We mould toys and assemble them by hand on our own lines. We need the head of a stacking robot for children from six months: it tops a robot body and is also a toy by itself on the floor or table.

1. It works by hand alone, with no cells or wires. A slap on the antenna spins both eyes, at least half a turn driven, and they spin on afterwards. One ear turns without end, clicks, and changes its picture. The other ear hides a picture under a flap that stays where it is left.
2. A press anywhere on top of the antenna takes under 15 N. The ear turns with under 3 N at its rim.
3. At rest it is at most 200 mm wide, 145 high and 125 deep, and weighs at most 450 g.
4. It sits one way round on the body's top, which fits a recess 76 by 40 mm at the mouth, 12 deep, with sides leaning 3 degrees. A child can lift it off. Off the body, it stands level.
5. Whatever a child can grasp bears 90 N of pull or push and 0.34 N m of twist. The head survives falls of 0.85 m onto a hard floor, also on the antenna. Nothing that fits the small-parts cylinder comes loose.
6. The gap between antenna and housing, if it admits a 5 mm rod, also admits a half-inch (12.7 mm) rod over the whole travel.
7. It bears saliva and a damp cloth. The eyes are in full view but out of reach.
8. We need 300,000 a year for the middle of the toy shelf, so cost matters in every piece.
9. Our line has no fixtures for holding loose springs, so sprung parts must travel as a unit. The toolroom is small: tools with sideways movements only where nothing else serves.

**Design reasoning**

The loads are a child's. Everything within reach must bear 90 N, and a fall is worse. At about 0.38 kg, a drop of 0.85 m brings 0.38 × 9.81 × 0.85 = 3.2 J, perhaps all of it on the antenna. At 300,000 a year every plastic piece but the labels is injection moulded. Steel pins are cold headed, and labels and the rubber pad are die cut. Walls stay near 2 mm for weight and cooling time.

**One slap, two eyes**

The antenna moves vertically and the eyes turn about front-to-back axes. A twisted stem, like a spinning top's, would turn about the wrong axis and need a bevel pair for the eyes. A rack and pinion give the right axis at once. The stroke is 10 mm. On a pinion of 10 teeth, module 1, that is 10 / 5 rad, or 115 degrees.

The eyes are 51 mm discs, 64 apart. A wheel of 30 teeth drives an idler of 12 on each side, and each idler an eye pinion of 12. The step-up is 2.5, so a stroke gives 286 degrees, the same way round for both eyes. I could leave out the idlers and span the same 33 mm with a wheel of 54 teeth on the same eye pinions. It would be 56 mm across and step up 4.5 times. The eyes' inertia at the rack would grow by (4.5 / 2.5)² = 3.2, and the antenna would rise sluggishly.

Should the slap drive the eyes directly? Their inertia feels like roughly 1.5 kg at the rack. I estimate that a fall on the antenna would put 340 N through teeth that bear about 120 N. So the press only winds a spring, and the spring spins the eyes as it lifts the antenna. A one-way clutch inside the 30-tooth wheel slips on the way down, drives on the way up, and slips again while the eyes coast. It has two acetal pawls, 0.9 mm thick, in 24 saw teeth. Finding the next tooth can cost 15 degrees at the wheel, or 37 at the eye, which leaves 249 in the worst case.

The spring has 0.8 wire, 11 mean diameter and 10 active coils, about 0.31 N/mm. It is 42.5 long free and 27 fitted: 15.5 × 0.31 = 4.8 N at rest and 7.9 N pressed. At the rack's 5 mm pitch radius that is 40 N mm, so each pawl carries 40 / 11.3 / 2 = 1.8 N. Plain moulded bearings on 3 mm steel shafts should do; their wear is to be tested. Acetal and nylon alternate from rack to eye pinion, so no like pair rubs.

The pinion stands on the centre line to serve both eyes, and its shaft runs back through the middle of the head. A spring there would hit the shaft. I therefore put stem and spring on one line 28 mm to the side, and let the rack reach across to the pinion.

**Letting the antenna land, and keeping fingers whole**

At the bottom the rack's post meets a rubber pad and, 0.5 mm later, the rim of the spigot that holds it. The blow goes into the stacking socket, not the gears. Upward, a flange 36.5 across catches under a guide with a 32.5 hole.

The cap is 64 by 34 by 39, easy to slap. A gap too small for a 5 mm rod can't be kept with 10 mm of travel, so I go the other way: brow and roof are scooped all round the fully pressed cap. The stem's play and lean can take 0.4 mm, so 13 mm would leave 12.6, just under the half inch, and the scoop gives 13.5. That leaves little height for the stem's guides, only about 14 mm apart. Ribs at the rack's spring seat add a third guide 32 to 42 mm below the upper one. For a press at the cap's very end, 32 mm out, each guide takes 32 / 42 = 0.76 of the press. At a friction of 0.2 that costs 30%. With 7.9 N of spring and up to 1.5 N of pawl drag, the press is 9.4 / 0.7 = 13.4 N. Dry ABS on ABS, as at the stem, can reach 0.3, and the press 9.4 / (1 − 0.76 × 0.5) = 15.2 N.

**Ears that can be hung from**

Ears snapped in from outside would hang on flexing hooks under a 90 N pull. Instead each has a hexagonal neck, 19.9 across flats, which the two shells close round. Neck ribs outside and a screwed wheel inside hold the shells' wall between them. The seam runs through both ears and the stem, so neither shell needs side cores for these openings.

The turning ear is a dial with a 15 mm window over a fixed picture disc. Six pictures are pad printed on the disc, 60 degrees apart, in an ink that bears mouthing, since the window is open. An acetal finger presses into 18 V notches of its wheel, which meet in crests, so it doesn't rest between clicks. I estimate up to 48 N mm, or 48 / 34 = 1.4 N at the rim. A click moves the view by 5.9 mm, so a wholly new picture takes about three clicks. I accept that for a lively rattle.

The worst pull is at the dial's rim, 31 mm out. After about a degree of tilt the dial's ribs land on the disc some 28 mm out on the other side. The axle's screw then sees 90 × (31 + 28) / 28 = 190 N, which over 7.6 mm of full thread is 190 / (π × 2.6 × 7.6) = 3.1 MPa of shear.

The flap turns on a stainless pin, 2.5 by 54, since it will be mouthed. A squeezed O-ring in one knuckle gives the friction that holds it. The plate that closes the ear also blocks the pin's way out.

**Three housing pieces**

The goggle flares from 136 mm wide at the seam to 143 at the face. A deep front bucket with a floor at its wide end would trap its own core. So a separate face wall carries the gear train and six pillars, and the front shell is an open ring. The rear shell closes the head with six screws, two of which also clamp the front shell beside the stem. All are ABS. The clear face is 2 mm polycarbonate, screwed from behind by four posts, so a child finds no screw there. Only the red ear and flap need sideways tool movements.

The underside socket takes the body. A key sets the way round and four bumps of 0.3 mm give a light click. On a table the head stands on the face's rim and the socket's rim. Feet at the back would only add steadiness, and would need slides in the rear shell's tool. A press at the cap's outer end lies 20 mm outside the rims and rocks the head from about 3.7 × 40 / 20 = 7.4 N.

**Building it**

Idlers and shafts go into the face wall from behind, then the gear cover and the rack's pinion. Eyes and clear face follow from the front. The antenna is screwed together round the rack, pushed down on pad and spring, and turned 45 degrees under two hooks on the socket. That sprung unit slides in from behind, which is why the teeth of rack and pinion are pointed where they meet. Both ears drop into the front shell's half openings, and the rear shell closes over them. All 22 screws are 2.6 mm, in two lengths. Taking out the six rear ones opens the head for service. There is nothing to wire.

**Against the brief**

- Eyes: met, 249 to 286 degrees driven on a full stroke, against 180. The coasting is to be tested. A gentle press may first roll the eyes backwards, through pawl drag.
- Press and ear forces: the press is open, at 13.4 to 15.2 N by estimate against 15, and needs a slip-modified ABS for the antenna or a softer spring. The ear's estimated 1.4 N is under 3. Both are to be tested.
- Turning ear: it turns without end and changes its picture, but the click is to be tested.
- Flap staying put: to be tested.
- Size: met, at about 179 by 131.5 by 112 mm, against 200 by 145 by 125.
- Mass: the pieces add up to about 380 g, under 450 g, to be weighed.
- Stacking: the recess matches at 76 by 40 by 12 mm and the head stands level. The key needs a slot in the body's top, still to be agreed with the buyer. The bumps' grip is to be tested, and so is how steadily the head takes a slap without feet. Against rocking, it needs support farther out on the antenna's side.
- 90 N and twist: to be tested. My doubts are the dial's rim and the stem's short guides: a forward pull at the cap's middle puts up to 90 × 54.5 / 13.5 = 363 N on the upper one if the thin ribs at the spring seat give way. Before release, the buckling of those ribs and the bending of the dial's are to be worked out.
- Falls and small parts: to be tested. A 16 mm badge of film would fit the cylinder, and only glue would hold it against saliva. The badge is therefore pad printed on the cap, in an ink that bears mouthing.
- Finger gap: met as drawn. It is 13.5 mm on the hard stop with the stem central. Play of 0.25 brings one side to 13.25, and a leaning stem to about 13.1, still over 12.7. Moulding tolerances are yet to be added.
- Saliva and cloth: to be tested, on the printed badge and pictures too. Eyes in view and out of reach: met, behind the closed clear face.
- Volume: not shown; cavities, cycle and assembly times are to be worked out. Hand assembly: met, as hooks hold the spring in its unit. Simple tools: met, since only the red ear and the flap need slides, for the hinge pin's holes. Cost: not costed.

design.py (build123d, millimetres) builds the pieces and their assembly, and ends with product, the parts list, where each made piece names the folder of its shop programs. Its other words: bodies: what moves as one, the first standing still; joins: how the copies of a body hold; joints: a tree, each at 0 in the pose drawn; holds_by: the pair that keeps a setting, or hand, or load; stops: copies that meet at the end of a range; couples: gears, screws, belts and cables; springs: their two ends; order: each copy with the way it comes from, and how far; show: about six seconds of the product at work; bends: pressed aside as the other moves; yearly: how many are made in a year; spec: the ratings, loads, sizes and flows of such a product; turn: leaves its place by turning. Part 1 of 2:

FILE: design.py
import functools
import math

from build123d import *


# Head of a stacking robot toy. x runs from the red ear to the blue one; y = 0 is the seam of the two shells.
WALL, SHELL, CAP_WALL, RIB = 2, 2.2, 2.2, 1.3
DRAFT, CORE_DRAFT, SHUT_DRAFT = 1, 0.6, 3  # on walls; on ribs, bosses and cores; where steel shuts on steel
PLAY, FIT, SNUG = 0.25, 0.1, 0.05  # running, locating and snug gaps
PRESS, ABS_PRESS = 0.03, 0.04  # interference on a pin's plain diameter; the torque goes through a fine knurl, which isn't drawn
LIP, LIP_H = 0.95, 1.5
SEAM = 0.3  # the groove that marks the seams of housing and antenna
LEAD_IN, RAMP = 0.3, 0.8  # at bores; on what the shells close over
FILM = 0.2  # labels

# Thread-forming screws and their bosses
SCREW_D, SCREW_L, SCREW_HEAD_D = 2.6, 12, 4.9
PILOT_D, CLEAR_D, BOSS_D = 2.1, 2.9, 5.8
WELL_D, WELL_BORE = 7.9, 5.3  # a well takes the driver, but no finger

# Housing: a goggle-shaped visor that flares from a rounded box
FACE_W, FACE_H, FACE_R = 143, 88.5, 29
NOTCH_Z, NOTCH_TOP_X, NOTCH_FLOOR_X, NOTCH_ROUNDS = 79.5, 14, 5.5, (5, 3.2)
VISOR_Y = -46
FACE_Y = VISOR_Y - WALL
BROW_CURVE = (0, 0, 0, 0, 0, 0, 0, 0, 0, 0.3, 0.8, 1, 1)  # how the top sinks from the face to the box
CHEEK_CURVE = (0, 0, 0.2, 0.45, 0.65, 0.75, 0.75, 0.75, 0.75, 0.82, 0.95, 1, 1)  # how the sides draw in
BOX_W, BOX_H, BOX_R, BOX_FOOT_R, BOX_DEPTH, BACK_R = 136, 75, 12, 26, 44, 8
SCOOP_EDGE_R = 1.5  # the brow ends in a scoop under the antenna's cap
PILLARS = [(-55, 61.5), (-30, 64), (-3, 64), (55, 61.5), (-46, 19), (46, 19)]  # the six housing screws
STEM_PILLARS, POCKET_HALF, POCKET_DEPTH = PILLARS[2:4], 5.4, 16  # these two also clamp the front shell
PILLAR_TAPER, PILLAR_CORE_D, GUSSET_R, GUSSET_H, GUSSET_W = 2.3, 3.4, 11, 14, 2
BACK_RIBS_X = (-20, 8)

# Clear face: a domed rim round a raised window. Outline corners are (x, z, length of the rounding).
DOME_R, DOME_Z, CLEAR_DRAFT = 350, 40, 2
RIM_Y, RIM_R = -64, 5
WINDOW_Y, WINDOW_R = -67.5, 3.8
WINDOW = [(61.5, 7.5, 21), (65, 45, 12), (61, 79, 20), (20, 82, 6), (13, 71, 5)]
POSTS = [(side * x, z) for x, z in ((35.5, 81), (45, 7.5)) for side in (-1, 1)]  # the lower pair stands wide enough to clear the purple gear's teeth
POST_D, POST_PILOT_D, FACE_SCREW_L = 6.5, 2.25, 10  # polycarbonate takes a post of 2.5 d and a pilot of 0.85 d
POST_END_Y, POST_BORE = -40, 17.5
LABEL_INSET, LABEL_HOLE_D = 11.2, 10

# Eyes, and the thin gear that turns with the near one. The other gears of the face are artwork on its label.
EYE_D, EYE_X, EYE_Z = 51, 32, 42.5
EYE_RIM, EYE_EDGE, EYE_CROWN, EYE_R = 5.5, 9.7, 12.5, 3.5  # heights over the hub's end; edge radius
EYE_HUB_D, EYE_FLATS, EYE_BORE = 7, 5.4, 9
THRUST_D, THRUST_H = 9, 0.75
DISPLAY_Y = FACE_Y - THRUST_H - PLAY
DISPLAY_MODULE, DISPLAY_T, PURPLE_TEETH = 1.75, 1.5, 36

# Gear train: rack, pinion, drive gear, and an idler and a pinion for each eye
MODULE, PRESSURE_ANGLE, BACKLASH, GEAR_W = 1, 20, 0.2, 6
PINION_TEETH, PINION_SHIFT, DRIVE_TEETH, SMALL_TEETH = 10, 0.4, 30, 12
SHAFT_D, BEARING_D, HUB_D, HUB_PROUD, SMALL_HUB_D = 3, 3.2, 7, 0.25, 5.2
DIMPLE_D, DIMPLE_DEPTH, SMALL_GATE_R, DRIVE_GATE_R = 1.7, 0.6, 3.65, 9  # a gate's pip lies sunk, off the thrust faces
TOOTH_LEAD = 1.2  # the teeth of rack and pinion are pointed at the ends that meet in assembly
BEARING_Y, COVER_Y = -42, -35  # the train lies between these
EYE_SHAFT_Y, EYE_SHAFT_L, IDLER_PIN_L = DISPLAY_Y - EYE_BORE, 26, 14
PINION_HUB_L = 8
DRIVE_END_Y = GEAR_W / 2 + PINION_HUB_L + 1
COVER = [(29, 10, 6), (40, EYE_Z, 6), (28, 58.5, 5)]
COVER_SCREWS = [(side * x, z) for x, z in ((24, 53), (26, 23)) for side in (-1, 1)]
COVER_RIM_H, HOOD_X, HOOD_TOP, HOOD_R = 3, (-7, 12.5), 43, 3

# One-way clutch in the drive gear: its two pawls slip under a slap or a fall on the antenna, drive as the spring lifts it, and slip again while the eyes spin on
CLUTCH_R, CLUTCH_NOTCHES, CLUTCH_DEPTH, CLUTCH_HUB_L, GEAR_THRUST_D = 11, 24, 0.55, 14, 12
SPOKE_W, SPOKE_R, PAWL_T, PAWL_W, PAWL_ANGLE, PAWL_BEND = 3.4, 10.6, 0.9, 3.3, 46, 0.1

# Antenna
STEM_X, STEM_D = 28, 32
CAP_W, CAP_H, CAP_DEPTH, CAP_R, CAP_Z = 64, 34, 39, 4.5, 114.5
STEM_BLEND = 0.8
STROKE, PAD_GIVE = 10, 0.5  # to the rubber pad, and on to the hard stop
FINGER_GAP = 13.5  # under the cap at the hard stop; ASTM F963 asks half an inch of a moving gap that takes a 5 mm rod, and the rest is for play and lean
STEM_END_Z, FLANGE_D, GUIDE_Z, GUIDE_HALF, GUIDE_DEPTH = 58, 36.5, 60, 19, 27
TONGUE_W, TONGUE_Z, TONGUE_SHOULDER_W = 14, 68, 10
SEAT_GUIDE_X = 23  # the ribs in front of the spring seat and behind it
CAP_SCREWS = [(STEM_X + side * (CAP_W - CAP_H) / 2, CAP_Z) for side in (-1, 1)]
RACK_BACK_X, RACK_END_Z, RACK_TEETH, RACK_WEB, RACK_RIM, ARM_Z = 9.4, 27, 8, 2.4, 1.6, 52
SPRING_WIRE, SPRING_OD, SPRING_COILS, SPRING_FREE, SPRING_FITTED = 0.8, 11.8, 10, 42.5, 27  # the press winds it, and it spins the eyes
SPIGOT_D, PAD_D, PAD_T, PAD_SQUEEZE = 9.7, 6, 4, 0.4
PAD_POCKET_D, PAD_RIBS, PAD_RIB_W = 7.2, 3, 1  # ribs grip the pad, and leave it room to bulge
HOOK_W, HOOK_TIP, WING_R, HOOK_TURN = 5, 10.2, 12.3, 45  # a bayonet that keeps socket, spring and antenna together as a unit

# Stacking socket in the underside
SOCKET_W, SOCKET_L, SOCKET_R, SOCKET_H, SOCKET_TAPER = 80, 44, 12, 14, 3
SOCKET_FLANGE, SOCKET_FLANGE_TOP, SOCKET_KEY = 2.8, 5, (2, 6)
BUMP_X, BUMP_Z, BUMP_R, BUMP_H = 22, 4, 3, 0.3  # these click over the body's top
SOCKET_SCREWS, SOCKET_LUG_Y, SOCKET_LUG_W = [(side * 17.5, 19) for side in (-1, 1)], -20, 8

# Ears. Heights are measured outward from an ear's back.
EAR_X, EAR_Z, EAR_R, BLOCK_R, BLOCKS, BLOCK_W = 72, 38.5, 32, 34, 9, 15
RED_BLOCK_H, RING_H, RING_CREST_R, PICTURE_R, PICTURE_H = 7, 12.3, 26.5, 24.6, 8.7
LUG_W, LUG_T = 10.8, 4.4
EAR_RIBS, EAR_RIB_W = 6, 1.6
BLOCK_EDGE_R, PLATE_TAB_W, PLATE_TAB_H = 0.8, 10.6, 1  # a tab of the ear plate shows at the back of each block
FLAP_R, FLAP_T, FLAP_RIM, FLAP_RECESS, SPINE_D, SPINE_BLEND = 24, 2.6, 1.6, 0.5, 5.5, 4
TAB_W, TAB_R, TAB_GROOVES, TAB_PITCH = 10, 30, 3, 1.4
KNUCKLE_D, KNUCKLE_L = 6.1, 2.5
FLAP_PIN_D, FLAP_PIN_L, GATE_POST_W = 2.5, 54, 4.4
CORD_D, GLAND_D, GLAND_L = 1, 4.15, 1.4  # an O-ring, squeezed by 17.5%, holds the flap where it is put
DIAL_H = 17.5
DIAL_FACE_R, DIAL_FACE_H, DIAL_FACE_T, DIAL_WINDOW_D, DIAL_WINDOW_AT = 24.5, 15.5, 2.4, 15, 17
DISC_H, DIAL_RIB_GAP, DIAL_HUB_R = 8, 0.5, 6.9
SEAT_IN_X, SEAT_OUT_X, SEAT_HALF = 65.5, 68.8, 15.5  # flat seats on both faces of the shells' wall, round each neck
NECK_AF, NECK_WALL, SHOULDER_R = 20, 1.7, 15.5
NECK_H, SHOULDER_H = SEAT_IN_X - FIT - EAR_X, SEAT_OUT_X + SNUG - EAR_X
PLATE_PAD_D, PLATE_PAD_H = 42, 0.6
AXLE_D, AXLE_FLATS, AXLE_KEY_L = 7, 5, 3
WHEEL_R, WHEEL_FACE_R, WHEEL_HOLLOW_R, WHEEL_STEP, WHEEL_WEB, WHEEL_W = 17, 14.5, 13, 1.1, 2.6, 6
CLICKS, CLICK_DEPTH, CLICK_ROOT_R, CLICK_PRELOAD = 18, 2.2, 1.1, 0.8  # V notches that meet in crests
FINGER_X, FINGER_Y, FINGER_L, FINGER_W, FINGER_T, FINGER_PEG = 36, 17.5, 27, 8, 1.2, 7
NOSE_R, NOSE_ANGLE, NOSE_L, PEG_D = 1, 15, 3.5, 2.2

FORWARD, BACK, UP, DOWN, LEFT, RIGHT = (0, -1, 0), (0, 1, 0), (0, 0, 1), (0, 0, -1), (-1, 0, 0), (1, 0, 0)


def slope(degrees):
    return math.tan(math.radians(degrees))


def spaced(teeth_a, teeth_b, module=MODULE):
    return module * (teeth_a + teeth_b) / 2


def toward(centre, distance, degrees):
    return centre[0] + distance * math.cos(math.radians(degrees)), centre[1] + distance * math.sin(math.radians(degrees))


def meshed(phase, teeth, teeth_next, degrees):
    """The angle at which the next gear stands, if it lies in that direction."""
    return degrees + 180 + 180 / teeth_next + (degrees - phase) * teeth / teeth_next


# Each eye, its idler and the drive gear lie on one straight line.
TRAIN_L = spaced(DRIVE_TEETH, SMALL_TEETH) + spaced(SMALL_TEETH, SMALL_TEETH)
TRAIN_RISE = math.degrees(math.acos(EYE_X / TRAIN_L))
TRAIN_ANGLES = (180 - TRAIN_RISE, TRAIN_RISE)
DRIVE = (0, EYE_Z - EYE_X * slope(TRAIN_RISE))
IDLERS = [toward(DRIVE, spaced(DRIVE_TEETH, SMALL_TEETH), a) for a in TRAIN_ANGLES]
EYES = [(-EYE_X, EYE_Z), (EYE_X, EYE_Z)]
RACK_X = MODULE * (PINION_TEETH / 2 + PINION_SHIFT)
RACK_GUIDE_Y = GEAR_W / 2 + PLAY
SEAT_Z = SOCKET_H + SPRING_FITTED
SEAT_TRACK = (SEAT_Z - STROKE - 1, SEAT_Z + WALL)
SEAT_GUIDE_Y = TONGUE_W / 2 + PLAY
BOX_BOTTOM = -VISOR_Y * slope(DRAFT)
SCOOP_Z = CAP_Z - STROKE - PAD_GIVE
BOX = [(BOX_W / 2, BOX_BOTTOM, BOX_FOOT_R), (BOX_W / 2, BOX_H, BOX_R)]
EAR_FILL_R = EAR_R - WALL - PLAY - FIT
SPINE_END = PICTURE_R - PLAY
FLAP_PIN_END = FLAP_PIN_L / 2
FLAP_PIN_SEAT = FLAP_PIN_END + FIT


def across(y):
    """The plane at that depth, facing forward: its x and y are the head's x and z."""
    return Plane.XZ.offset(-y)


def level(z):
    return Plane.XY.offset(z)


def rounds(places, d, plane):
    with BuildSketch(plane) as sketch:
        with Locations(*places):
            Circle(d / 2)
    return sketch.sketch


def panel(x0, x1, z0, z1, plane, radius=0):
    with BuildSketch(plane) as sketch:
        with Locations(((x0 + x1) / 2, (z0 + z1) / 2)):
            Rectangle(x1 - x0, z1 - z0)
        if radius:
            fillet(sketch.vertices(), radius)
    return sketch.sketch


def flatted(d, flats, plane):
    with BuildSketch(plane) as sketch:
        Circle(d / 2)
        Rectangle(2 * d, flats, mode=Mode.INTERSECT)
    return sketch.sketch


def pilots(places, plane, depth, way, d=PILOT_D):
    """Drafted pilot holes with a lead-in, from the plane along the way."""
    with BuildPart() as hole:
        with BuildSketch(Plane.XZ):
            r = d / 2
            Polygon((0, 0), (r + LEAD_IN, 0), (r, LEAD_IN), (r - depth * slope(CORE_DRAFT), depth), (0, depth), align=None)
        revolve()
    return [Plane(plane.from_local_coords(place), z_dir=way) * hole.part for place in places]


def corners_of(half, inset):
    """Each corner of a symmetric outline, moved in by the inset: its place, ways in and out, turn and length of rounding."""
    corners = half + [(-x, z, length) for x, z, length in reversed(half)]
    for before, (x, z, length), after in zip(corners[-1:] + corners, corners, corners[1:] + corners[:1]):
        corner = Vector(x, z)
        way_in, way_out = (corner - Vector(before[:2])).normalized(), (Vector(after[:2]) - corner).normalized()
        turn = math.atan2(way_in.cross(way_out).Z, way_in.dot(way_out))
        corner += Vector(0, 0, 1).cross(way_in + way_out) * (inset / (1 + way_in.dot(way_out)))
        yield corner, way_in, way_out, turn, length - inset * math.tan(turn / 2)


def outline(half, y, inset=0.0):
    """A symmetric outline of lines and arcs, from the corners of its right half, bottom to top."""
    arcs = []
    for corner, way_in, way_out, turn, length in corners_of(half, inset):
        start, end = corner - way_in * length, corner + way_out * length
        middle = corner + (way_out - way_in) * (length / (2 + 2 * math.cos(turn / 2)))
        arcs.append(Edge.make_three_point_arc(start, middle, end) if abs(turn) > 1e-6 else Edge.make_line(start, end))
    ring = [edge for arc, after in zip(arcs, arcs[1:] + arcs[:1]) for edge in (arc, Edge.make_line(arc @ 1, after @ 0))]
    return across(y) * Face(Wire(ring))


def band(half, y, outer, inner):
    return outline(half, y, outer).cut(outline(half, y, inner))


def visor(y):
    """The corners of the visor's outline at that depth: the goggle at the face, the box at the seam."""
    s = 1 - y / VISOR_Y
    brow, cheek = (sum(w * math.comb(len(c) - 1, k) * s**k * (1 - s) ** (len(c) - 1 - k) for k, w in enumerate(c)) for c in (BROW_CURVE, CHEEK_CURVE))
    lean = BOX_BOTTOM * s
    half = FACE_W / 2 - lean - cheek * ((FACE_W - BOX_W) / 2 - BOX_BOTTOM)
    top, floor = (z - lean - brow * (z - BOX_H - BOX_BOTTOM) for z in (FACE_H, NOTCH_Z))
    return [(half, lean, FACE_R - cheek * (FACE_R - BOX_FOOT_R)), (half, top, FACE_R - brow * (FACE_R - BOX_R)), (NOTCH_TOP_X, top, NOTCH_ROUNDS[0]), (NOTCH_FLOOR_X, floor, NOTCH_ROUNDS[1])]


GOGGLE = visor(VISOR_Y)


def gear(teeth, module=MODULE, shift=0.0, addendum=1.0, thinned=BACKLASH / 2, plane=Plane.XY):
    """An involute spur gear's outline, with a tooth on +x."""
    pitch_r, angle = module * teeth / 2, math.radians(PRESSURE_ANGLE)
    base_r, root_r, tip_r = pitch_r * math.cos(angle), pitch_r + module * (shift - 1.25), pitch_r + module * (shift + addendum)
    foot_r, step = max(base_r, root_r), 360 / teeth
    thickness = module * (math.pi / 2 + 2 * shift * math.tan(angle)) - thinned

    def flank(r, side, k):
        roll = math.acos(min(base_r / r, 1))
        half = thickness / (2 * pitch_r) + math.tan(angle) - angle - math.tan(roll) + roll
        return toward((0, 0), r, k * step + side * math.degrees(half))

    radii = (foot_r, (foot_r + tip_r) / 2, tip_r)
    with BuildSketch(plane) as sketch:
        with BuildLine():
            for k in range(teeth):
                for side in (-1, 1):
                    ThreePointArc(*(flank(r, side, k) for r in radii))
                    if root_r < foot_r:
                        Line(flank(root_r, side, k), flank(foot_r, side, k))
                RadiusArc(flank(tip_r, -1, k), flank(tip_r, 1, k), -tip_r)
                RadiusArc(flank(root_r, 1, k), flank(root_r, -1, k + 1), -root_r)
        make_face()
    return sketch.sketch


# ---------------------------------------------------------------- housing
def cap_outline(z, grown, y=0):
    with BuildSketch(across(y)) as sketch:
        with Locations((STEM_X, z)):
            SlotOverall(CAP_W + 2 * grown, CAP_H + 2 * grown)
    return sketch.sketch


@functools.cache
def scoop(inset):
    """A finger's room all round the pressed cap. It runs out to the back as a shallow trough"""
    grown, start = FINGER_GAP + inset, BOX_DEPTH + 1
    with BuildPart() as room:
        extrude(cap_outline(SCOOP_Z, grown + start * slope(DRAFT), start), start + CAP_DEPTH / 2 + grown, taper=DRAFT)
        fillet(room.faces().sort_by(Axis.Y)[0].edges(), CAP_R + grown)
    return room.part


@functools.cache
def visor_body(inset=0.0):
    with BuildPart() as body:
        loft([outline(visor(y), y, inset) for y in (VISOR_Y * (1 - k / 12) for k in range(13))])
        add(scoop(inset), mode=Mode.SUBTRACT)
        if not inset:
            fillet([e for e in body.edges(Select.NEW) if e.center().Y < -0.1], SCOOP_EDGE_R)
    return body.part


@functools.cache
def box_body(inset=0.0):
    with BuildPart() as body:
        extrude(outline(BOX, 0, inset), BOX_DEPTH - inset, BACK, taper=DRAFT)
        fillet(body.faces().sort_by(Axis.Y)[-1].edges(), BACK_R - inset)
        add(scoop(inset), mode=Mode.SUBTRACT)
    return body.part


def seam_band(outer, inner):
    """A strip along the seam of the two shells."""
    outside, inside = (outline(BOX, 0, inset).cut(cap_outline(SCOOP_Z, FINGER_GAP + inset)) for inset in (outer, inner))
    return outside.cut(inside)


def ear_seats(face_x, at_y, end_y, spread):
    """A flat land for each ear, from the seam to end_y
    Its face is at face_x where it stands highest, at_y, and leans by the draft. Its edges spread (1) or close (-1) along the way."""
    def section(y):
        half = SEAT_HALF + spread * abs(y) * slope(DRAFT)
        x0, x1 = sorted((face_x + (at_y - y) * slope(CORE_DRAFT), SEAT_IN_X + SEAT_OUT_X - face_x))
        return panel(x0, x1, EAR_Z - half, EAR_Z + half, across(y))

    with BuildPart() as seats:
        mirror(loft([section(0), section(end_y)]), Plane.YZ)
    return seats.part


def socket_outline(z, grown=0.0):
    return panel(-SOCKET_W / 2 - grown, SOCKET_W / 2 + grown, -SOCKET_L / 2 - grown, SOCKET_L / 2 + grown, level(z), SOCKET_R + grown)


@functools.cache
def seam_openings():
    """What the two shells close round: the stem, the ears' necks and the socket."""
    with BuildPart() as openings:
        extrude(rounds([(STEM_X, 0)], STEM_D + 2 * PLAY, level(GUIDE_Z - 1)), FACE_H - GUIDE_Z + 2)
        for side in (-1, 1):
            with BuildSketch(Plane.YZ.offset(side * BOX_W / 2)):
                with Locations((0, EAR_Z)):
                    RegularPolygon(NECK_AF / 2 + SNUG, 6, major_radius=False, rotation=90)
            extrude(amount=2 * WALL, both=True)
        with BuildSketch(level(-1)):
            with BuildLine():
                x, y = SOCKET_W / 2 + FIT, SOCKET_L / 2 + FIT
                wide = x + y * slope(DRAFT)
                Polyline((wide, 0), (x, y), (-x, y), (-wide, 0), (-x, -y), (x, -y), close=True)
            make_face()
            fillet([v for v in vertices() if abs(v.Y) > 1], SOCKET_R)
        extrude(amount=SOCKET_FLANGE_TOP + 1)
    return openings.part


def seam_gaps():
    """Where the openings break the lip."""
    with BuildSketch(across(0)) as gaps:
        for x, z, w, h in ((STEM_X, BOX_H, STEM_D + 2, 4 * WALL), (0, EAR_Z, FACE_W, 2 * SEAT_HALF + 1), (0, 0, SOCKET_W + 2, 4 * WALL)):
            with Locations((x, z)):
                Rectangle(w, h)
    return gaps.sketch


def seat_guide(side, root_y, tie_x):
    """A rib in front of the spring seat (-1) or behind it (1), tied to the wall at tie_x. The pair keeps the antenna from cocking fore and aft"""
    edge, middle = across(side * SEAT_GUIDE_Y), sum(SEAT_TRACK) / 2
    with BuildPart() as guide:
        for section in (panel(SEAT_GUIDE_X, SEAT_GUIDE_X + RIB, *SEAT_TRACK, edge), panel(tie_x, SEAT_GUIDE_X + RIB / 2, middle - RIB, middle, edge)):
            extrude(section, abs(root_y) - SEAT_GUIDE_Y, (0, side, 0), taper=-CORE_DRAFT)
    return guide.part


@functools.cache
def make_front_shell():
    with BuildPart() as hanger:  # the stem's lower guide and upper stop
        thick = RIB + 2 * GUIDE_DEPTH * slope(CORE_DRAFT)
        with BuildSketch(across(0)):
            with Locations((STEM_X, GUIDE_Z)):
                Rectangle(2 * GUIDE_HALF + thick, FACE_H - GUIDE_Z, align=(Align.CENTER, Align.MIN))
            with Locations((STEM_X, GUIDE_Z + thick)):
                Rectangle(2 * GUIDE_HALF - thick, FACE_H, align=(Align.CENTER, Align.MIN), mode=Mode.SUBTRACT)
        extrude(amount=GUIDE_DEPTH, taper=CORE_DRAFT)
        # A pocket on each side, whose floor the screw clamps, so that prying the stem can't open the seam
        side_wall = RIB + 2 * POCKET_DEPTH * slope(CORE_DRAFT)
        for (x, z), side in zip(STEM_PILLARS, (-1, 1)):
            left, right = sorted((STEM_X + side * GUIDE_HALF, x + side * POCKET_HALF))
            extrude(panel(left, right, z - POCKET_HALF, FACE_H, across(0)), POCKET_DEPTH, taper=CORE_DRAFT)
            extrude(panel(left + side_wall, right - side_wall, z - POCKET_HALF + side_wall, FACE_H + 1, across(-SHELL)), POCKET_DEPTH, taper=-CORE_DRAFT, mode=Mode.SUBTRACT)
        extrude(rounds(STEM_PILLARS, CLEAR_D, across(0)), SHELL, mode=Mode.SUBTRACT)
        add(visor_body(WALL / 2), mode=Mode.INTERSECT)
    with BuildPart() as room:
        add(visor_body(SHELL))
        add(ear_seats(SEAT_IN_X, 0, -SEAT_HALF, -1), mode=Mode.SUBTRACT)
    with BuildPart() as shell:
        add(visor_body())
        add(ear_seats(SEAT_OUT_X, -SEAT_HALF, -EAR_R, 1))
        add(room.part, mode=Mode.SUBTRACT)
        add(hanger.part)
        extrude(seam_band(SHELL - LIP, SHELL), LIP_H, BACK)
        add(seam_openings(), mode=Mode.SUBTRACT)
        extrude(seam_gaps(), LIP_H, BACK, mode=Mode.SUBTRACT)
    return shell.part


@functools.cache
def make_rear_shell():
    inside_y = BOX_DEPTH - WALL / 2
    with BuildPart() as fittings:
        extrude(rounds(PILLARS, WELL_D, across(0)), inside_y, BACK, taper=-CORE_DRAFT)
        # Ribs that stand over the socket's roof and close the rack's channel
        low = SOCKET_H + PLAY
        for x in BACK_RIBS_X:
            extrude(panel(x - RIB / 2, x + RIB / 2, low, BOX_H, across(RACK_GUIDE_Y)), inside_y, BACK, taper=-CORE_DRAFT)
        # The drive shaft's end stop
        extrude(panel(*BACK_RIBS_X, DRIVE[1] - RIB / 2, DRIVE[1] + RIB / 2, across(DRIVE_END_Y + PLAY)), inside_y, BACK, taper=-CORE_DRAFT)
        # A braced rib beside the spring seat keeps the rack from being levered into its pinion
        guide_x, (bottom, top) = STEM_X - TONGUE_W / 2 - 2 * FIT, SEAT_TRACK
        extrude(panel(guide_x - RIB, guide_x, bottom, top, across(RACK_GUIDE_Y)), inside_y, BACK, taper=-CORE_DRAFT)
        for z in (bottom + 1, top - 1 - RIB):
            extrude(panel(BACK_RIBS_X[1], guide_x - RIB / 2, z, z + RIB, across(RACK_GUIDE_Y)), inside_y, BACK, taper=-CORE_DRAFT)
        add(seat_guide(1, inside_y, guide_x - RIB / 2))
        # The stem's lower guide and upper stop
        extrude(panel(BACK_RIBS_X[1], BOX_W / 2, GUIDE_Z, GUIDE_Z + RIB, across(0)), inside_y, BACK, taper=-CORE_DRAFT)
        # Boss and peg for the click finger
        seat = across(FINGER_Y + FINGER_T)
        extrude(rounds([(FINGER_X, EAR_Z)], BOSS_D, seat), inside_y, BACK, taper=-CORE_DRAFT)
        extrude(rounds([(FINGER_X - FINGER_PEG, EAR_Z)], PEG_D + 1.2, seat), inside_y, BACK, taper=-CORE_DRAFT)
        extrude(panel(FINGER_X - FINGER_PEG, FINGER_X, EAR_Z - RIB / 2, EAR_Z + RIB / 2, seat), inside_y, BACK, taper=-CORE_DRAFT)
        extrude(rounds([(FINGER_X - FINGER_PEG, EAR_Z)], PEG_D, seat), FINGER_T + 0.5)
        add(box_body(WALL / 2), mode=Mode.INTERSECT)
    with BuildPart() as room:
        add(box_body(SHELL))
        add(ear_seats(SEAT_IN_X, SEAT_HALF, EAR_R, 1), mode=Mode.SUBTRACT)
    with BuildPart() as shell:
        add(box_body())
        add(ear_seats(SEAT_OUT_X, 0, SEAT_HALF, -1))
        add(room.part, mode=Mode.SUBTRACT)
        add(fittings.part)
        extrude(seam_band(SHELL - LIP - FIT, SHELL + PLAY), LIP_H + FIT, BACK, mode=Mode.SUBTRACT)
        extrude(seam_band(-WALL, SEAM), SEAM, BACK, mode=Mode.SUBTRACT)
        extrude(rounds(PILLARS, WELL_BORE, across(WALL)), BOX_DEPTH, BACK, taper=-CORE_DRAFT, mode=Mode.SUBTRACT)
        extrude(rounds(PILLARS, CLEAR_D, across(0)), WALL, BACK, mode=Mode.SUBTRACT)
        add(pilots([(FINGER_X, EAR_Z)], seat, BOX_DEPTH - SHELL - 1 - FINGER_Y - FINGER_T, BACK), mode=Mode.SUBTRACT)
        add(seam_openings(), mode=Mode.SUBTRACT)
    return shell.part


@functools.cache
def make_face_wall():
    """The floor behind the clear face. It carries the gear train."""
    back, front = across(VISOR_Y), across(FACE_Y - THRUST_H)
    with BuildPart() as gussets:
        with BuildSketch():
            for turn in (0, 90):
                Rectangle(2 * GUSSET_R + 1, GUSSET_W, rotation=turn)
        extrude(amount=GUSSET_H + 1, taper=CORE_DRAFT)
        Cone(GUSSET_R, BOSS_D / 2, GUSSET_H, align=(Align.CENTER, Align.CENTER, Align.MIN), mode=Mode.INTERSECT)
    with BuildPart() as wall:
        extrude(outline(GOGGLE, VISOR_Y), WALL)
        extrude(band(GOGGLE, VISOR_Y, SHELL + 2 * FIT, SHELL + 2 * FIT + RIB), WALL, BACK)
        # Hollow pillars for the housing screws
        extrude(rounds(PILLARS, BOSS_D, across(0)), -VISOR_Y, taper=-PILLAR_TAPER)
        add([from_behind(place, VISOR_Y) * gussets.part for place in PILLARS])
        extrude(rounds(PILLARS, PILLAR_CORE_D, across(-SCREW_L)), -VISOR_Y, taper=-PILLAR_TAPER, mode=Mode.SUBTRACT)
        extrude(rounds(STEM_PILLARS, WELL_D, across(0)), SHELL, mode=Mode.SUBTRACT)
        for place in PILLARS:
            end = -SHELL if place in STEM_PILLARS else 0
            add(pilots([place], across(end), SCREW_L + end, FORWARD), mode=Mode.SUBTRACT)
        # A lip inside the clear face's rim locates it and takes the shear of a drop
        extrude(band(GOGGLE, FACE_Y, WALL + FIT, WALL + FIT + RIB), LIP_H, taper=CLEAR_DRAFT)
        # Wells for its posts
        extrude(rounds(POSTS, POST_D + PLAY + 2 * RIB, across(POST_END_Y + WALL)), POST_END_Y + WALL - VISOR_Y, taper=-CORE_DRAFT)
        extrude(rounds(POSTS, POST_D + PLAY, across(POST_END_Y)), POST_END_Y - FACE_Y, taper=-CORE_DRAFT, mode=Mode.SUBTRACT)
        extrude(rounds(POSTS, CLEAR_D, across(POST_END_Y)), WALL, BACK, mode=Mode.SUBTRACT)
        # Bearings, pin seats and the cover's bosses
        height = BEARING_Y - VISOR_Y
        extrude(rounds([*EYES, *IDLERS, DRIVE], HUB_D, back), height, BACK, taper=DRAFT)
        extrude(rounds([DRIVE], GEAR_THRUST_D, back).cut(rounds([DRIVE], GEAR_THRUST_D - 2 * RIB, back)), height, BACK, taper=CORE_DRAFT)
        extrude(rounds(EYES, THRUST_D, front), THRUST_H, BACK)
        extrude(rounds(COVER_SCREWS, BOSS_D, across(COVER_Y)), COVER_Y - VISOR_Y, taper=-CORE_DRAFT)
        extrude(rounds(EYES, BEARING_D, front), height + WALL + THRUST_H, BACK, mode=Mode.SUBTRACT)
        extrude(rounds([DRIVE], BEARING_D, across(BEARING_Y)), height + PLAY, mode=Mode.SUBTRACT)
        extrude(rounds(IDLERS, SHAFT_D - ABS_PRESS, across(BEARING_Y)), height, mode=Mode.SUBTRACT)
        add(pilots(COVER_SCREWS, across(COVER_Y), COVER_Y - VISOR_Y, FORWARD), mode=Mode.SUBTRACT)
        chamfer([e for e in wall.edges().filter_by(GeomType.CIRCLE) if e.radius < HUB_D / 3 and abs(e.center().Y - BEARING_Y) < 0.01], LEAD_IN)
    return wall.part


@functools.cache
def make_face_label():
    """Laminated film that closes the pillars' cores."""
    with BuildPart() as label:
        extrude(outline(GOGGLE, FACE_Y, LABEL_INSET), FILM)
        extrude(rounds(EYES, LABEL_HOLE_D, across(FACE_Y)), FILM, mode=Mode.SUBTRACT)
    return label.part


@functools.cache
def clear_body(inset=0.0):
    pads = []
    for corners, crown, radius in ((GOGGLE, RIM_Y, RIM_R), (WINDOW, WINDOW_Y, WINDOW_R)):
        with BuildPart() as pad:
            extrude(outline(corners, FACE_Y, inset), FACE_Y - crown + 1, taper=CLEAR_DRAFT)
            with Locations((0, crown + DOME_R, DOME_Z)):
                Sphere(DOME_R - inset, mode=Mode.INTERSECT)
            fillet(pad.faces().filter_by(GeomType.SPHERE).edges(), radius - inset)
        pads.append(pad.part)
    with BuildPart() as body:
        add(pads[0])
        add(pads[1])
    return body.part


@functools.cache
def make_clear_face():
    with BuildPart() as posts:
        waist = rounds(POSTS, POST_D + 2 * (POST_END_Y - FACE_Y) * slope(CORE_DRAFT), across(FACE_Y))
        extrude(waist, FACE_Y - WINDOW_Y, taper=-CORE_DRAFT)
        add(clear_body(0.7 * WALL), mode=Mode.INTERSECT)
        extrude(waist, POST_END_Y - FACE_Y, BACK, taper=CORE_DRAFT)
        chamfer(posts.edges().group_by(Axis.Y)[-1], LEAD_IN)
    with BuildPart() as face:
        add(clear_body())
        add(clear_body(WALL), mode=Mode.SUBTRACT)
        add(posts.part)
        add(pilots(POSTS, across(POST_END_Y), POST_BORE, FORWARD, POST_PILOT_D), mode=Mode.SUBTRACT)
    return face.part


HOOK_Z, HOOK_IN = SEAT_Z + WALL + PLAY, WING_R + PLAY
HOOK_FOOT_IN = HOOK_IN + (HOOK_Z - SOCKET_H) * slope(CORE_DRAFT)


def hook_pair(section):
    """A section of (y, z) points, in front of the spring and behind it, between sides that lean for the shut-off."""
    with BuildPart() as pair:
        with BuildSketch(Plane.YZ.offset(STEM_X)):
            Polygon(*section, align=None)
            mirror(about=Plane.YZ)
        extrude(amount=HOOK_W, both=True)
        with BuildSketch(across(0)):
            with Locations((STEM_X, 0)):
                Trapezoid(HOOK_W + 2 * HOOK_Z * slope(SHUT_DRAFT), HOOK_Z + WALL, 90 - SHUT_DRAFT, align=(Align.CENTER, Align.MIN))
        extrude(amount=SOCKET_L, both=True, mode=Mode.INTERSECT)
    return pair.part


def hook_windows():
    """The room under each hook's barb, down through the socket's roof"""
    low = SOCKET_H - WALL - 1
    drop = HOOK_Z - low
    return hook_pair([(HOOK_TIP - drop * slope(SHUT_DRAFT), low), (HOOK_IN + drop * slope(CORE_DRAFT), low), (HOOK_IN, HOOK_Z), (HOOK_TIP, HOOK_Z)])


@functools.cache
def make_socket():
    """The keyed recess that sits on the robot's body. Its roof seats the spring"""
    floor_z = BOX_BOTTOM + SHELL
    with BuildPart() as socket:
        extrude(socket_outline(floor_z, SOCKET_FLANGE), SOCKET_FLANGE_TOP - floor_z)
        chamfer(socket.faces().sort_by(Axis.Z)[0].edges(), RAMP)
        with BuildSketch(Plane.YZ):  # the flange follows the rear shell's rising floor
            Polygon((0, floor_z), (SOCKET_L, floor_z), (SOCKET_L, floor_z + SOCKET_L * slope(DRAFT)), align=None)
        extrude(amount=SOCKET_W, both=True, mode=Mode.SUBTRACT)
        extrude(socket_outline(SOCKET_FLANGE_TOP), -SOCKET_FLANGE_TOP, taper=DRAFT)
        extrude(socket_outline(SOCKET_FLANGE_TOP), SOCKET_H - SOCKET_FLANGE_TOP, taper=SOCKET_TAPER)
        with Locations(*[(x, side * (SOCKET_L / 2 - WALL - BUMP_Z * slope(SOCKET_TAPER) + BUMP_R - BUMP_H), BUMP_Z) for x in (-BUMP_X, BUMP_X) for side in (-1, 1)]):
            bumps = Sphere(BUMP_R, mode=Mode.PRIVATE)
        add(extrude(socket_outline(0, -WALL), SOCKET_H - WALL, taper=SOCKET_TAPER, mode=Mode.PRIVATE).cut(bumps), mode=Mode.SUBTRACT)
        key_w, key_l = SOCKET_KEY
        extrude(panel(-key_w / 2, key_w / 2, SOCKET_L / 2 - key_l, SOCKET_L / 2 - WALL / 2, level(SOCKET_H - WALL)), 2 * WALL - SOCKET_H, taper=DRAFT)
        # The spring's spigot holds the pad, and its rim is the hard stop
        extrude(rounds([(STEM_X, 0)], SPIGOT_D, level(SOCKET_H)), PAD_T - PAD_GIVE, taper=DRAFT)
        with BuildSketch(level(SOCKET_H)):
            with Locations((STEM_X, 0)):
                Circle(PAD_POCKET_D / 2)
                with PolarLocations((PAD_D - PAD_SQUEEZE) / 2, PAD_RIBS):
                    Rectangle(PAD_POCKET_D / 2, PAD_RIB_W, align=(Align.MIN, Align.CENTER), mode=Mode.SUBTRACT)
        extrude(amount=PAD_T, mode=Mode.SUBTRACT)
        extrude(rounds([(STEM_X, 0)], PAD_D + 2 * LEAD_IN, level(SOCKET_H + PAD_T - PAD_GIVE)), -2 * LEAD_IN, taper=45, mode=Mode.SUBTRACT)
        # Two hooks over the wings of the rack's spring seat; they stand clear of them once the antenna is in the head
        add(hook_pair([(HOOK_FOOT_IN, SOCKET_H), (HOOK_FOOT_IN + WALL, SOCKET_H), (HOOK_IN + WALL - PLAY, HOOK_Z + WALL), (HOOK_TIP + FIT, HOOK_Z + WALL), (HOOK_TIP, HOOK_Z), (HOOK_IN, HOOK_Z)]))
        add(hook_windows(), mode=Mode.SUBTRACT)
        # Forked lugs, screwed to the gear cover, hold the unit until the rear shell is on
        for x, z in SOCKET_SCREWS:
            extrude(panel(x - SOCKET_LUG_W / 2, x + SOCKET_LUG_W / 2, SOCKET_LUG_Y, SOCKET_LUG_Y + WALL, level(SOCKET_H)), z + BOSS_D / 2 - SOCKET_H, taper=CORE_DRAFT)
            extrude(panel(x - CLEAR_D / 2, x + CLEAR_D / 2, SOCKET_LUG_Y - 1, SOCKET_LUG_Y + WALL + 1, level(z - CLEAR_D / 2)), BOSS_D, taper=-CORE_DRAFT, mode=Mode.SUBTRACT)
    return socket.part


# ---------------------------------------------------------------- eyes and their drive
@functools.cache
def make_eye():
    def dome(inset):
        r, edge, crown = EYE_D / 2 - inset, EYE_EDGE - 0.9 * inset, EYE_CROWN - inset
        with BuildSketch(Plane.XZ) as section:
            with BuildLine():
                Polyline((0, crown), (0, EYE_RIM), (r, EYE_RIM), (r - 0.1, edge))
                TangentArc((0, crown), (r - 0.1, edge), tangent=(1, 0))
            make_face()
            fillet(vertices().sort_by_distance((r, edge))[0], EYE_R - inset)
        return section.sketch

    with BuildPart() as eye:
        revolve(dome(0))
        revolve(dome(WALL), mode=Mode.SUBTRACT)
        extrude(rounds([(0, 0)], EYE_HUB_D + FIT, level(DISPLAY_T + PLAY)), EYE_CROWN - WALL / 2 - DISPLAY_T - PLAY, taper=-CORE_DRAFT)
        extrude(flatted(EYE_HUB_D, EYE_FLATS, Plane.XY), DISPLAY_T + PLAY, taper=-CORE_DRAFT)
        extrude(rounds([(0, 0)], SHAFT_D - ABS_PRESS, Plane.XY), EYE_BORE, mode=Mode.SUBTRACT)
        extrude(rounds([(0, 0)], SHAFT_D - 2 * LEAD_IN, level(EYE_BORE)), EYE_CROWN - WALL - EYE_BORE, taper=2, mode=Mode.SUBTRACT)
        chamfer(eye.faces().sort_by(Axis.Z)[0].inner_wires()[0].edges(), LEAD_IN)
    return eye.part


@functools.cache
def make_purple_gear():
    with BuildPart() as wheel:
        extrude(gear(PURPLE_TEETH, DISPLAY_MODULE), DISPLAY_T)
        extrude(flatted(EYE_HUB_D + FIT, EYE_FLATS + FIT, Plane.XY), DISPLAY_T, taper=-CORE_DRAFT, mode=Mode.SUBTRACT)
    return wheel.part


def small_gear(bore):
    """An idler or eye pinion, its teeth centred on z = 0"""
    with BuildPart() as wheel:
        extrude(gear(SMALL_TEETH, addendum=0.95, plane=level(-GEAR_W / 2)), GEAR_W)
        Cylinder(SMALL_HUB_D / 2, GEAR_W + 2 * HUB_PROUD)
        Cylinder(bore / 2, 2 * GEAR_W, mode=Mode.SUBTRACT)
        chamfer([e for e in wheel.edges().filter_by(GeomType.CIRCLE) if e.is_closed and e.radius < bore / 2 + 0.01], LEAD_IN)
        extrude(rounds([(SMALL_GATE_R, 0)], DIMPLE_D, level(GEAR_W / 2)), -DIMPLE_DEPTH, mode=Mode.SUBTRACT)
    return wheel.part


@functools.cache
def make_drive_gear():
    """It rides on the clutch's hub; the clutch's pawls lie in the saw teeth inside its rim"""
    with BuildPart() as wheel:
        extrude(gear(DRIVE_TEETH, plane=level(-GEAR_W / 2)), GEAR_W)
        extrude(rounds([(0, 0)], GEAR_THRUST_D, level(GEAR_W / 2)), HUB_PROUD)
        with BuildSketch(level(-GEAR_W / 2)):
            Polygon(*[toward((0, 0), r, k * 360 / CLUTCH_NOTCHES) for k in range(CLUTCH_NOTCHES) for r in (CLUTCH_R + CLUTCH_DEPTH, CLUTCH_R)], align=None)
        extrude(amount=GEAR_W - WALL, mode=Mode.SUBTRACT)
        extrude(rounds([(0, 0)], 2 * (CLUTCH_R + 1), level(-GEAR_W / 2)), 2 * LEAD_IN, taper=60, mode=Mode.SUBTRACT)
        Cylinder((HUB_D + 2 * FIT) / 2, 2 * GEAR_W, mode=Mode.SUBTRACT)
        extrude(rounds([(DRIVE_GATE_R, 0)], DIMPLE_D, level(GEAR_W / 2)), -DIMPLE_DEPTH, mode=Mode.SUBTRACT)
    return wheel.part


@functools.cache
def make_slip_clutch():
    """Two spokes, each with a straight pawl that pushes anticlockwise, seen from the front, and bends aside the other way"""
    top, tip = GEAR_W / 2 - WALL - FIT, GEAR_W / 2 + HUB_PROUD
    reach, land = CLUTCH_R + CLUTCH_DEPTH + PAWL_BEND, 0.3
    heel = reach + land * slope(PAWL_ANGLE) - PAWL_T / math.cos(math.radians(PAWL_ANGLE))
    root = toward((-land, -reach), (reach - SPOKE_W / 2 + LEAD_IN) / math.sin(math.radians(PAWL_ANGLE)), 180 - PAWL_ANGLE)
    with BuildPart() as clutch:
        with BuildSketch(level(top)):
            Rectangle(2 * SPOKE_R, SPOKE_W)
            Circle(SPOKE_R, mode=Mode.INTERSECT)
            with PolarLocations(0, 2):
                Polygon((-land, -reach), (0, -reach), (0, -heel), toward(root, PAWL_T, 90 - PAWL_ANGLE), root, align=None)
            fillet([v for v in vertices() if abs(abs(v.Y) - SPOKE_W / 2) < 0.01 and abs(v.X) < SPOKE_R - PAWL_T], PAWL_T / 2)
        extrude(amount=-PAWL_W)
        extrude(rounds([(0, 0)], HUB_D, level(top)), tip - top)
        extrude(rounds([(0, 0)], HUB_D, level(top)), tip - top - CLUTCH_HUB_L, taper=CORE_DRAFT)
        Cylinder((SHAFT_D - PRESS) / 2, 2 * CLUTCH_HUB_L, mode=Mode.SUBTRACT)
        ends = clutch.faces().sort_by(Axis.Z)
        chamfer(ends[-1].edges() + ends[0].inner_wires()[0].edges(), LEAD_IN)
    return clutch.part


@functools.cache
def make_idler():
    return small_gear(BEARING_D)


@functools.cache
def make_eye_pinion():
    return small_gear(SHAFT_D - PRESS)


@functools.cache
def make_rack_pinion():
    """Its teeth are centred on z = 0 and pointed toward the hub, from where the rack comes"""
    teeth = functools.partial(gear, PINION_TEETH, shift=PINION_SHIFT)
    with BuildPart() as wheel:
        extrude(teeth(addendum=0.85, plane=level(GEAR_W / 2)), -GEAR_W)
        loft([teeth(addendum=0.85, plane=level(GEAR_W / 2)), teeth(addendum=0, thinned=TOOTH_LEAD, plane=level(GEAR_W / 2 + TOOTH_LEAD))], ruled=True)
        extrude(rounds([(0, 0)], HUB_D, level(GEAR_W / 2)), PINION_HUB_L, taper=CORE_DRAFT)
        Cylinder((SHAFT_D - PRESS) / 2, 2 * (GEAR_W + PINION_HUB_L), mode=Mode.SUBTRACT)
        chamfer([e for e in wheel.edges().filter_by(GeomType.CIRCLE) if e.is_closed and e.radius < SHAFT_D / 2], LEAD_IN)
    return wheel.part


def steel_pin(d, length):
    """Knurled where it is pressed into a moulding"""
    with BuildPart() as pin:
        extrude(rounds([(0, 0)], d, Plane.XY), length)
        chamfer(pin.edges().filter_by(GeomType.CIRCLE), LEAD_IN)
    return pin.part


@functools.cache
def make_eye_shaft():
    return steel_pin(SHAFT_D, EYE_SHAFT_L)


@functools.cache
def make_drive_shaft():
    return steel_pin(SHAFT_D, DRIVE_END_Y - VISOR_Y)


@functools.cache
def make_idler_pin():
    return steel_pin(SHAFT_D, IDLER_PIN_L)


@functools.cache
def make_flap_pin():
    return steel_pin(FLAP_PIN_D, FLAP_PIN_L)


def hood(inset=0.0):
    return panel(HOOD_X[0] + inset, HOOD_X[1] - inset, SOCKET_H + 2 * PLAY + inset, HOOD_TOP - inset, across(-RACK_GUIDE_Y - inset), HOOD_R - inset)


@functools.cache
def make_gear_cover():
    """Bears the shafts' rear ends; its hood reaches back to the rack and guides it"""
    depth, roof = -RACK_GUIDE_Y - COVER_Y - WALL, across(-RACK_GUIDE_Y)
    with BuildPart() as cover:
        extrude(outline(COVER, COVER_Y), WALL, BACK)
        extrude(band(COVER, COVER_Y + WALL, 0, RIB), COVER_RIM_H, BACK, taper=CORE_DRAFT)
        extrude(rounds(COVER_SCREWS, BOSS_D + PLAY + 2 * RIB, across(COVER_Y)), LIP_H)
        extrude(rounds(COVER_SCREWS, BOSS_D + PLAY, across(COVER_Y)), LIP_H, mode=Mode.SUBTRACT)
        extrude(hood(), depth, taper=-DRAFT)
        extrude(hood(WALL), depth, taper=-DRAFT, mode=Mode.SUBTRACT)
        extrude(rounds([DRIVE], HUB_D, roof), 2 * WALL)
        guide_x = RACK_BACK_X + 2 * FIT
        extrude(panel(guide_x, guide_x + WALL, SOCKET_H + HOOD_R + 1, ARM_Z - STROKE - 1, roof), GEAR_W + PLAY, BACK, taper=CORE_DRAFT)
        add(seat_guide(-1, COVER_Y + WALL, HOOD_X[1] - WALL / 2))
        extrude(rounds(SOCKET_SCREWS, BOSS_D, across(SOCKET_LUG_Y)), SOCKET_LUG_Y - COVER_Y - WALL, taper=-CORE_DRAFT)
        add(pilots(SOCKET_SCREWS, across(SOCKET_LUG_Y), SCREW_L, FORWARD), mode=Mode.SUBTRACT)
        extrude(rounds([DRIVE], BEARING_D, roof), 2 * WALL, mode=Mode.SUBTRACT)
        extrude(rounds([*EYES, *IDLERS], BEARING_D, across(COVER_Y)), WALL, BACK, mode=Mode.SUBTRACT)
        extrude(rounds(COVER_SCREWS, CLEAR_D, across(COVER_Y)), WALL, BACK, mode=Mode.SUBTRACT)
        bores = [e for e in cover.edges().filter_by(GeomType.CIRCLE) if abs(e.radius - BEARING_D / 2) < 0.01]
        chamfer([e for e in bores if min(abs(e.center().Y - y) for y in (COVER_Y, -RACK_GUIDE_Y - 2 * WALL)) < 0.01], LEAD_IN)
    return cover.part


# ---------------------------------------------------------------- antenna
def antenna_outline(inset):
    with BuildSketch(across(0)) as sketch:
        with Locations((STEM_X, CAP_Z)):
            SlotOverall(CAP_W - 2 * inset, CAP_H - 2 * inset)
        with Locations((STEM_X, GUIDE_Z + WALL)):
            Rectangle(STEM_D - 2 * inset, CAP_Z - GUIDE_Z - WALL, align=(Align.CENTER, Align.MIN))
    return sketch.sketch


def tongue_slot(way):
    with BuildPart() as slot:
        x = TONGUE_W / 2 + FIT
        extrude(panel(STEM_X - x, STEM_X + x, STEM_END_Z - 1, GUIDE_Z + 1, across(0)), GEAR_W / 2 + FIT, way, taper=CORE_DRAFT)
    return slot.part


def antenna_half(way):
    """The hollow cap and stem on one side of the seam, with the stop flange."""
    def body(inset):
        with BuildPart() as cap:
            extrude(cap_outline(CAP_Z, -inset), CAP_DEPTH / 2 - inset, way, taper=DRAFT)
            fillet(cap.faces().sort_by(Axis((0, 0, 0), way))[-1].edges(), CAP_R - inset)
        with BuildPart() as stem:
            extrude(rounds([(STEM_X, 0)], STEM_D - 2 * inset, level(STEM_END_Z)), CAP_Z - STEM_END_Z)
            extrude(panel(0, 2 * STEM_X, STEM_END_Z + inset, CAP_Z, across(0)), STEM_D, way, taper=CORE_DRAFT, mode=Mode.INTERSECT)
            add(cap.part)
            if not inset:
                tube = stem.faces().filter_by(GeomType.CYLINDER).sort_by(Axis.Z)[0]
                fillet([e for e in tube.edges() if e.center().Z > CAP_Z - CAP_H / 2 - 1], STEM_BLEND)
        return stem.part

    with BuildPart() as half:
        extrude(rounds([(STEM_X, 0)], FLANGE_D, level(STEM_END_Z)), GUIDE_Z - STEM_END_Z)
        chamfer(half.faces().sort_by(Axis.Z)[-1].edges(), RAMP)
        extrude(panel(0, 2 * STEM_X, STEM_END_Z, GUIDE_Z, across(0)), STEM_D, way, taper=CORE_DRAFT, mode=Mode.INTERSECT)
        add(body(0))
        add(body(CAP_WALL), mode=Mode.SUBTRACT)
        add(tongue_slot(way), mode=Mode.SUBTRACT)
    return half.part

@functools.cache
def make_antenna_front():
    depth, tongue = CAP_DEPTH / 2 - CAP_WALL, [(STEM_X, TONGUE_Z)]
    with BuildPart() as front:
        add(antenna_half(FORWARD))
        with BuildSketch(across(0)):
            add(Plane.XZ.to_local_coords(antenna_outline(CAP_WALL - LIP)))
            add(Plane.XZ.to_local_coords(antenna_outline(CAP_WALL)), mode=Mode.SUBTRACT)
            with Locations((STEM_X, GUIDE_Z)):
                Rectangle(STEM_D, 2 * (WALL + 1), mode=Mode.SUBTRACT)
        extrude(amount=LIP_H, dir=BACK)
        extrude(rounds(CAP_SCREWS, BOSS_D, across(0)), depth + 0.5, taper=-CORE_DRAFT)
        add(pilots(CAP_SCREWS, across(0), depth - 1, FORWARD), mode=Mode.SUBTRACT)
        extrude(rounds(tongue, BOSS_D, across(RACK_WEB / 2)), STEM_D / 2, taper=-CORE_DRAFT)
        # Crossed ribs on that boss hold the rack's web against the rear half's well, so that the rack can't rock in the stem
        for turn in (0, 90):
            with BuildSketch(across(-RACK_WEB / 2)):
                with Locations(*tongue):
                    Rectangle(TONGUE_SHOULDER_W, RIB, rotation=turn)
            extrude(amount=STEM_D / 2 - CAP_WALL - RACK_WEB / 4, taper=-CORE_DRAFT)
        add(pilots(tongue, across(RACK_WEB / 2), STEM_D / 2 - CAP_WALL, FORWARD), mode=Mode.SUBTRACT)
    return front.part


@functools.cache
def make_antenna_rear():
    with BuildPart() as rear:
        add(antenna_half(BACK))
        extrude(antenna_outline(CAP_WALL - LIP - FIT), LIP_H + FIT, BACK, mode=Mode.SUBTRACT)
        extrude(antenna_outline(-WALL).cut(antenna_outline(SEAM)), SEAM, BACK, mode=Mode.SUBTRACT)
        for places, y, wall_y in ((CAP_SCREWS, 0, CAP_DEPTH / 2), ([(STEM_X, TONGUE_Z)], RACK_WEB / 2, STEM_D / 2)):
            extrude(rounds(places, WELL_D, across(y)), wall_y - y - CAP_WALL / 2, BACK, taper=-CORE_DRAFT)
            extrude(rounds(places, WELL_BORE, across(y + WALL)), wall_y, BACK, taper=-CORE_DRAFT, mode=Mode.SUBTRACT)
            extrude(rounds(places, CLEAR_D, across(y)), WALL, BACK, mode=Mode.SUBTRACT)
    return rear.part


@functools.cache
def make_rack():
    """Tongue for the stem, toothed leg, spring seat and the post that lands on the pad"""
    pitch, root_x, tip_x = math.pi * MODULE, RACK_X + 1.25 * MODULE, RACK_X - MODULE
    left, right, tip_z = STEM_X - TONGUE_W / 2, STEM_X + TONGUE_W / 2, SOCKET_H + PAD_T + STROKE
    with BuildPart() as rack:
        with BuildSketch(across(0)) as frame:
            Polygon((root_x, RACK_END_Z), (RACK_BACK_X, RACK_END_Z), (RACK_BACK_X, ARM_Z), (HOOD_X[1] + 1, ARM_Z), (left, SEAT_Z + 1),
                    (right, SEAT_Z + 1), (right, TONGUE_Z), (left, TONGUE_Z), (left, STEM_END_Z), (root_x, STEM_END_Z), align=None)
            with Locations((STEM_X, TONGUE_Z)):
                Circle(TONGUE_W / 2)
        extrude(amount=GEAR_W / 2, both=True)
        with BuildSketch(across(-RACK_WEB / 2)):
            add(frame.sketch_local)
            Rectangle(2 * (RACK_BACK_X + 1), 2 * ARM_Z, mode=Mode.SUBTRACT)
            offset(amount=-RACK_RIM, kind=Kind.INTERSECTION)
        mirror(extrude(amount=GEAR_W, mode=Mode.SUBTRACT), Plane.XZ, mode=Mode.SUBTRACT)
        extrude(rounds([(STEM_X, TONGUE_Z)], BOSS_D + 2 * FIT, across(0)), GEAR_W, both=True, mode=Mode.SUBTRACT)
        # Teeth, with a gap level with the pinion's axis, pointed at the front
        root, tip = ((pitch / 2 - BACKLASH / 2) / 2 + (x - RACK_X) * slope(PRESSURE_ANGLE) for x in (root_x, tip_x))
        with BuildPart(mode=Mode.PRIVATE) as tooth:
            for y, x, thin in ((GEAR_W / 2, tip_x, 1), (TOOTH_LEAD - GEAR_W / 2, tip_x, 1), (-GEAR_W / 2, RACK_X, 0.3)):
                with BuildSketch(across(y)):
                    Polygon((x, -tip * thin), (root_x, -root * thin), (root_x, root * thin), (x, tip * thin), align=None)
            loft(ruled=True)
        with Locations(*[(0, 0, DRIVE[1] + (k - 1.5) * pitch) for k in range(RACK_TEETH)]):
            add(tooth.part)
        # Spring seat with a wing under each of the socket's hooks, and the cross-shaped post
        with BuildPart(mode=Mode.PRIVATE) as seat:
            with BuildSketch(level(SEAT_Z)):
                with Locations((STEM_X, 0)):
                    Rectangle(TONGUE_W, TONGUE_W)
                    chamfer(vertices(), RAMP)
                    Rectangle(HOOK_W, 2 * WING_R)
                    Circle(WING_R, mode=Mode.INTERSECT)
            extrude(amount=WALL)
            with BuildPart(mode=Mode.INTERSECT):
                extrude(panel(left, right, SEAT_Z, SEAT_Z + WALL, across(0)), WING_R, both=True, taper=CORE_DRAFT)
        add(seat.part)
        for width, depth in ((SPIGOT_D - 0.3, RACK_WEB), (WALL, SPIGOT_D - 0.3)):
            extrude(panel(STEM_X - width / 2, STEM_X + width / 2, tip_z, SEAT_Z + 1, across(0)), depth / 2, both=True, taper=CORE_DRAFT)
    return rack.part


@functools.cache
def make_return_spring():
    """The room that the coils fill when fitted"""
    with BuildPart() as spring:
        with BuildSketch():
            Circle(SPRING_OD / 2)
            Circle(SPRING_OD / 2 - SPRING_WIRE, mode=Mode.SUBTRACT)
        extrude(amount=SPRING_FITTED)
    return spring.part


def disc(d, thickness):
    with BuildPart() as blank:
        extrude(rounds([(0, 0)], d, Plane.XY), thickness)
    return blank.part


@functools.cache
def make_stop_pad():
    return disc(PAD_D, PAD_T)


# ---------------------------------------------------------------- ears (z points outward, x along the flap's hinge)
def drum(r, height, edge_r):
    """The section of a drafted disc with a rounded edge."""
    with BuildSketch(Plane.XZ) as section:
        Polygon((0, 0), (r, 0), (r - height * slope(DRAFT), height), (0, height), align=None)
        fillet(vertices().sort_by_distance((r, height))[0], edge_r)
    return section.sketch


def rim_blocks(height, first, inset=0.0):
    """The blocks round an ear's rim; with an inset, the pockets under them."""
    with BuildPart() as blocks:
        with BuildSketch():
            with PolarLocations(EAR_R, BLOCKS, first):
                Trapezoid(BLOCK_W + 2.5 - 2 * inset, 8, 72, rotation=-90)
        extrude(amount=height, taper=DRAFT)
        revolve(drum(BLOCK_R - inset, height - inset, 1.5 - inset / 2), mode=Mode.INTERSECT)
        if not inset:
            flanks = [f for f in blocks.faces().filter_by(GeomType.PLANE) if abs(f.normal_at().Z) < 0.5 and f.center().dot(f.normal_at()) > 0]
            fillet([e for f in flanks for e in f.edges() if e.center().Z > 1 and math.hypot(e.center().X, e.center().Y) > EAR_R - 3], BLOCK_EDGE_R)
    return blocks.part


def plate_tabs(grown=0.0):
    """The ear plate's tabs, flush with the blocks; grown, their notches in the red ear."""
    with BuildPart() as tabs:
        with BuildSketch():
            with PolarLocations(EAR_R, BLOCKS, 90):
                Rectangle(8, PLATE_TAB_W + 4 * grown)
            Circle(BLOCK_R + 4 * grown, mode=Mode.INTERSECT)
        extrude(amount=PLATE_TAB_H + grown)
    return tabs.part


def axle(top):
    """An ear's middle boss, with flats for the click wheel and a pilot for its screw"""
    with BuildPart() as boss:
        extrude(rounds([(0, 0)], AXLE_D, level(NECK_H)), top - NECK_H, taper=-CORE_DRAFT)
        extrude(flatted(AXLE_D - FIT, AXLE_FLATS, level(NECK_H)), -AXLE_KEY_L, taper=CORE_DRAFT)
        add(pilots([(0, 0)], level(NECK_H - AXLE_KEY_L), top - NECK_H + AXLE_KEY_L, UP), mode=Mode.SUBTRACT)
    return boss.part


def pin_pockets():
    """The seat of the pin's tip in the front lug, and the slot across its way out in the rear one"""
    with BuildPart() as pockets:
        for x0, x1, half in ((PICTURE_R - 0.5, FLAP_PIN_SEAT, FLAP_PIN_D / 2 + FIT), (-PICTURE_R - LUG_T - FIT, -FLAP_PIN_SEAT, GATE_POST_W / 2 + FIT)):
            extrude(panel(x0, x1, -half, half, level(RING_H + half)), -RING_H - half, taper=-CORE_DRAFT)
    return pockets.part


@functools.cache
def make_red_ear():
    inner_r, under = EAR_R - WALL, PICTURE_H - WALL
    with BuildPart() as lug:
        with BuildSketch(Plane.YZ.offset(PICTURE_R)):
            with Locations((0, RING_H)):
                Circle(LUG_W / 2)
            Polygon((-LUG_W / 2, RING_H), (-LUG_W / 2 - 0.2, under + 1), (LUG_W / 2 + 0.2, under + 1), (LUG_W / 2, RING_H), align=None)
        extrude(amount=LUG_T + 1)
        extrude(panel(PICTURE_R, PICTURE_R + LUG_T, -LUG_W, LUG_W, level(under + 1)), LUG_W, taper=DRAFT, mode=Mode.INTERSECT)
        fillet([e for e in lug.edges() if e.center().Z > RING_H + 1], 0.8)
    with BuildPart() as ear:
        with BuildSketch(Plane.XZ):
            with BuildLine():
                shoulder = (EAR_R - 0.2, RED_BLOCK_H - 1)
                Polyline((RING_CREST_R, RING_H), (PICTURE_R + 0.2, RING_H), (PICTURE_R, PICTURE_H), (0, PICTURE_H), (0, 0), (EAR_R, 0), shoulder)
                RadiusArc(shoulder, (RING_CREST_R, RING_H), -7)
            make_face()
            fillet(vertices().sort_by_distance((PICTURE_R, RING_H))[0], 0.8)
        revolve()
        add(rim_blocks(RED_BLOCK_H, 90))
        add(lug.part)
        mirror(lug.part, Plane.YZ)
        # A notch for the flap's tab at each end of its swing
        extrude(panel(-TAB_W / 2 - 1.5, TAB_W / 2 + 1.5, RING_H - FLAP_T / 2, RING_H + LUG_W, across(0), FLAP_T), EAR_R, both=True, mode=Mode.SUBTRACT)
        revolve(drum(inner_r, under, 2), mode=Mode.SUBTRACT)
        add(rim_blocks(RED_BLOCK_H, 90, WALL), mode=Mode.SUBTRACT)
        add(plate_tabs(FIT), mode=Mode.SUBTRACT)
        add(axle(under))
        with BuildSketch(level(WALL)):  # ribs that seat the ear plate and carry a pull to the axle
            with PolarLocations(AXLE_D / 3, EAR_RIBS, 30):
                Rectangle(RING_CREST_R - AXLE_D / 3, EAR_RIB_W, align=(Align.MIN, Align.CENTER))
        extrude(amount=under - WALL, taper=-CORE_DRAFT)
        # The pin is pressed into the rear lug. One post of the ear plate bears its tip, the other shuts the hole behind it
        extrude(rounds([(0, RING_H)], FLAP_PIN_D - ABS_PRESS, Plane.YZ), -BLOCK_R, mode=Mode.SUBTRACT)
        add(pin_pockets(), mode=Mode.SUBTRACT)
    return ear.part
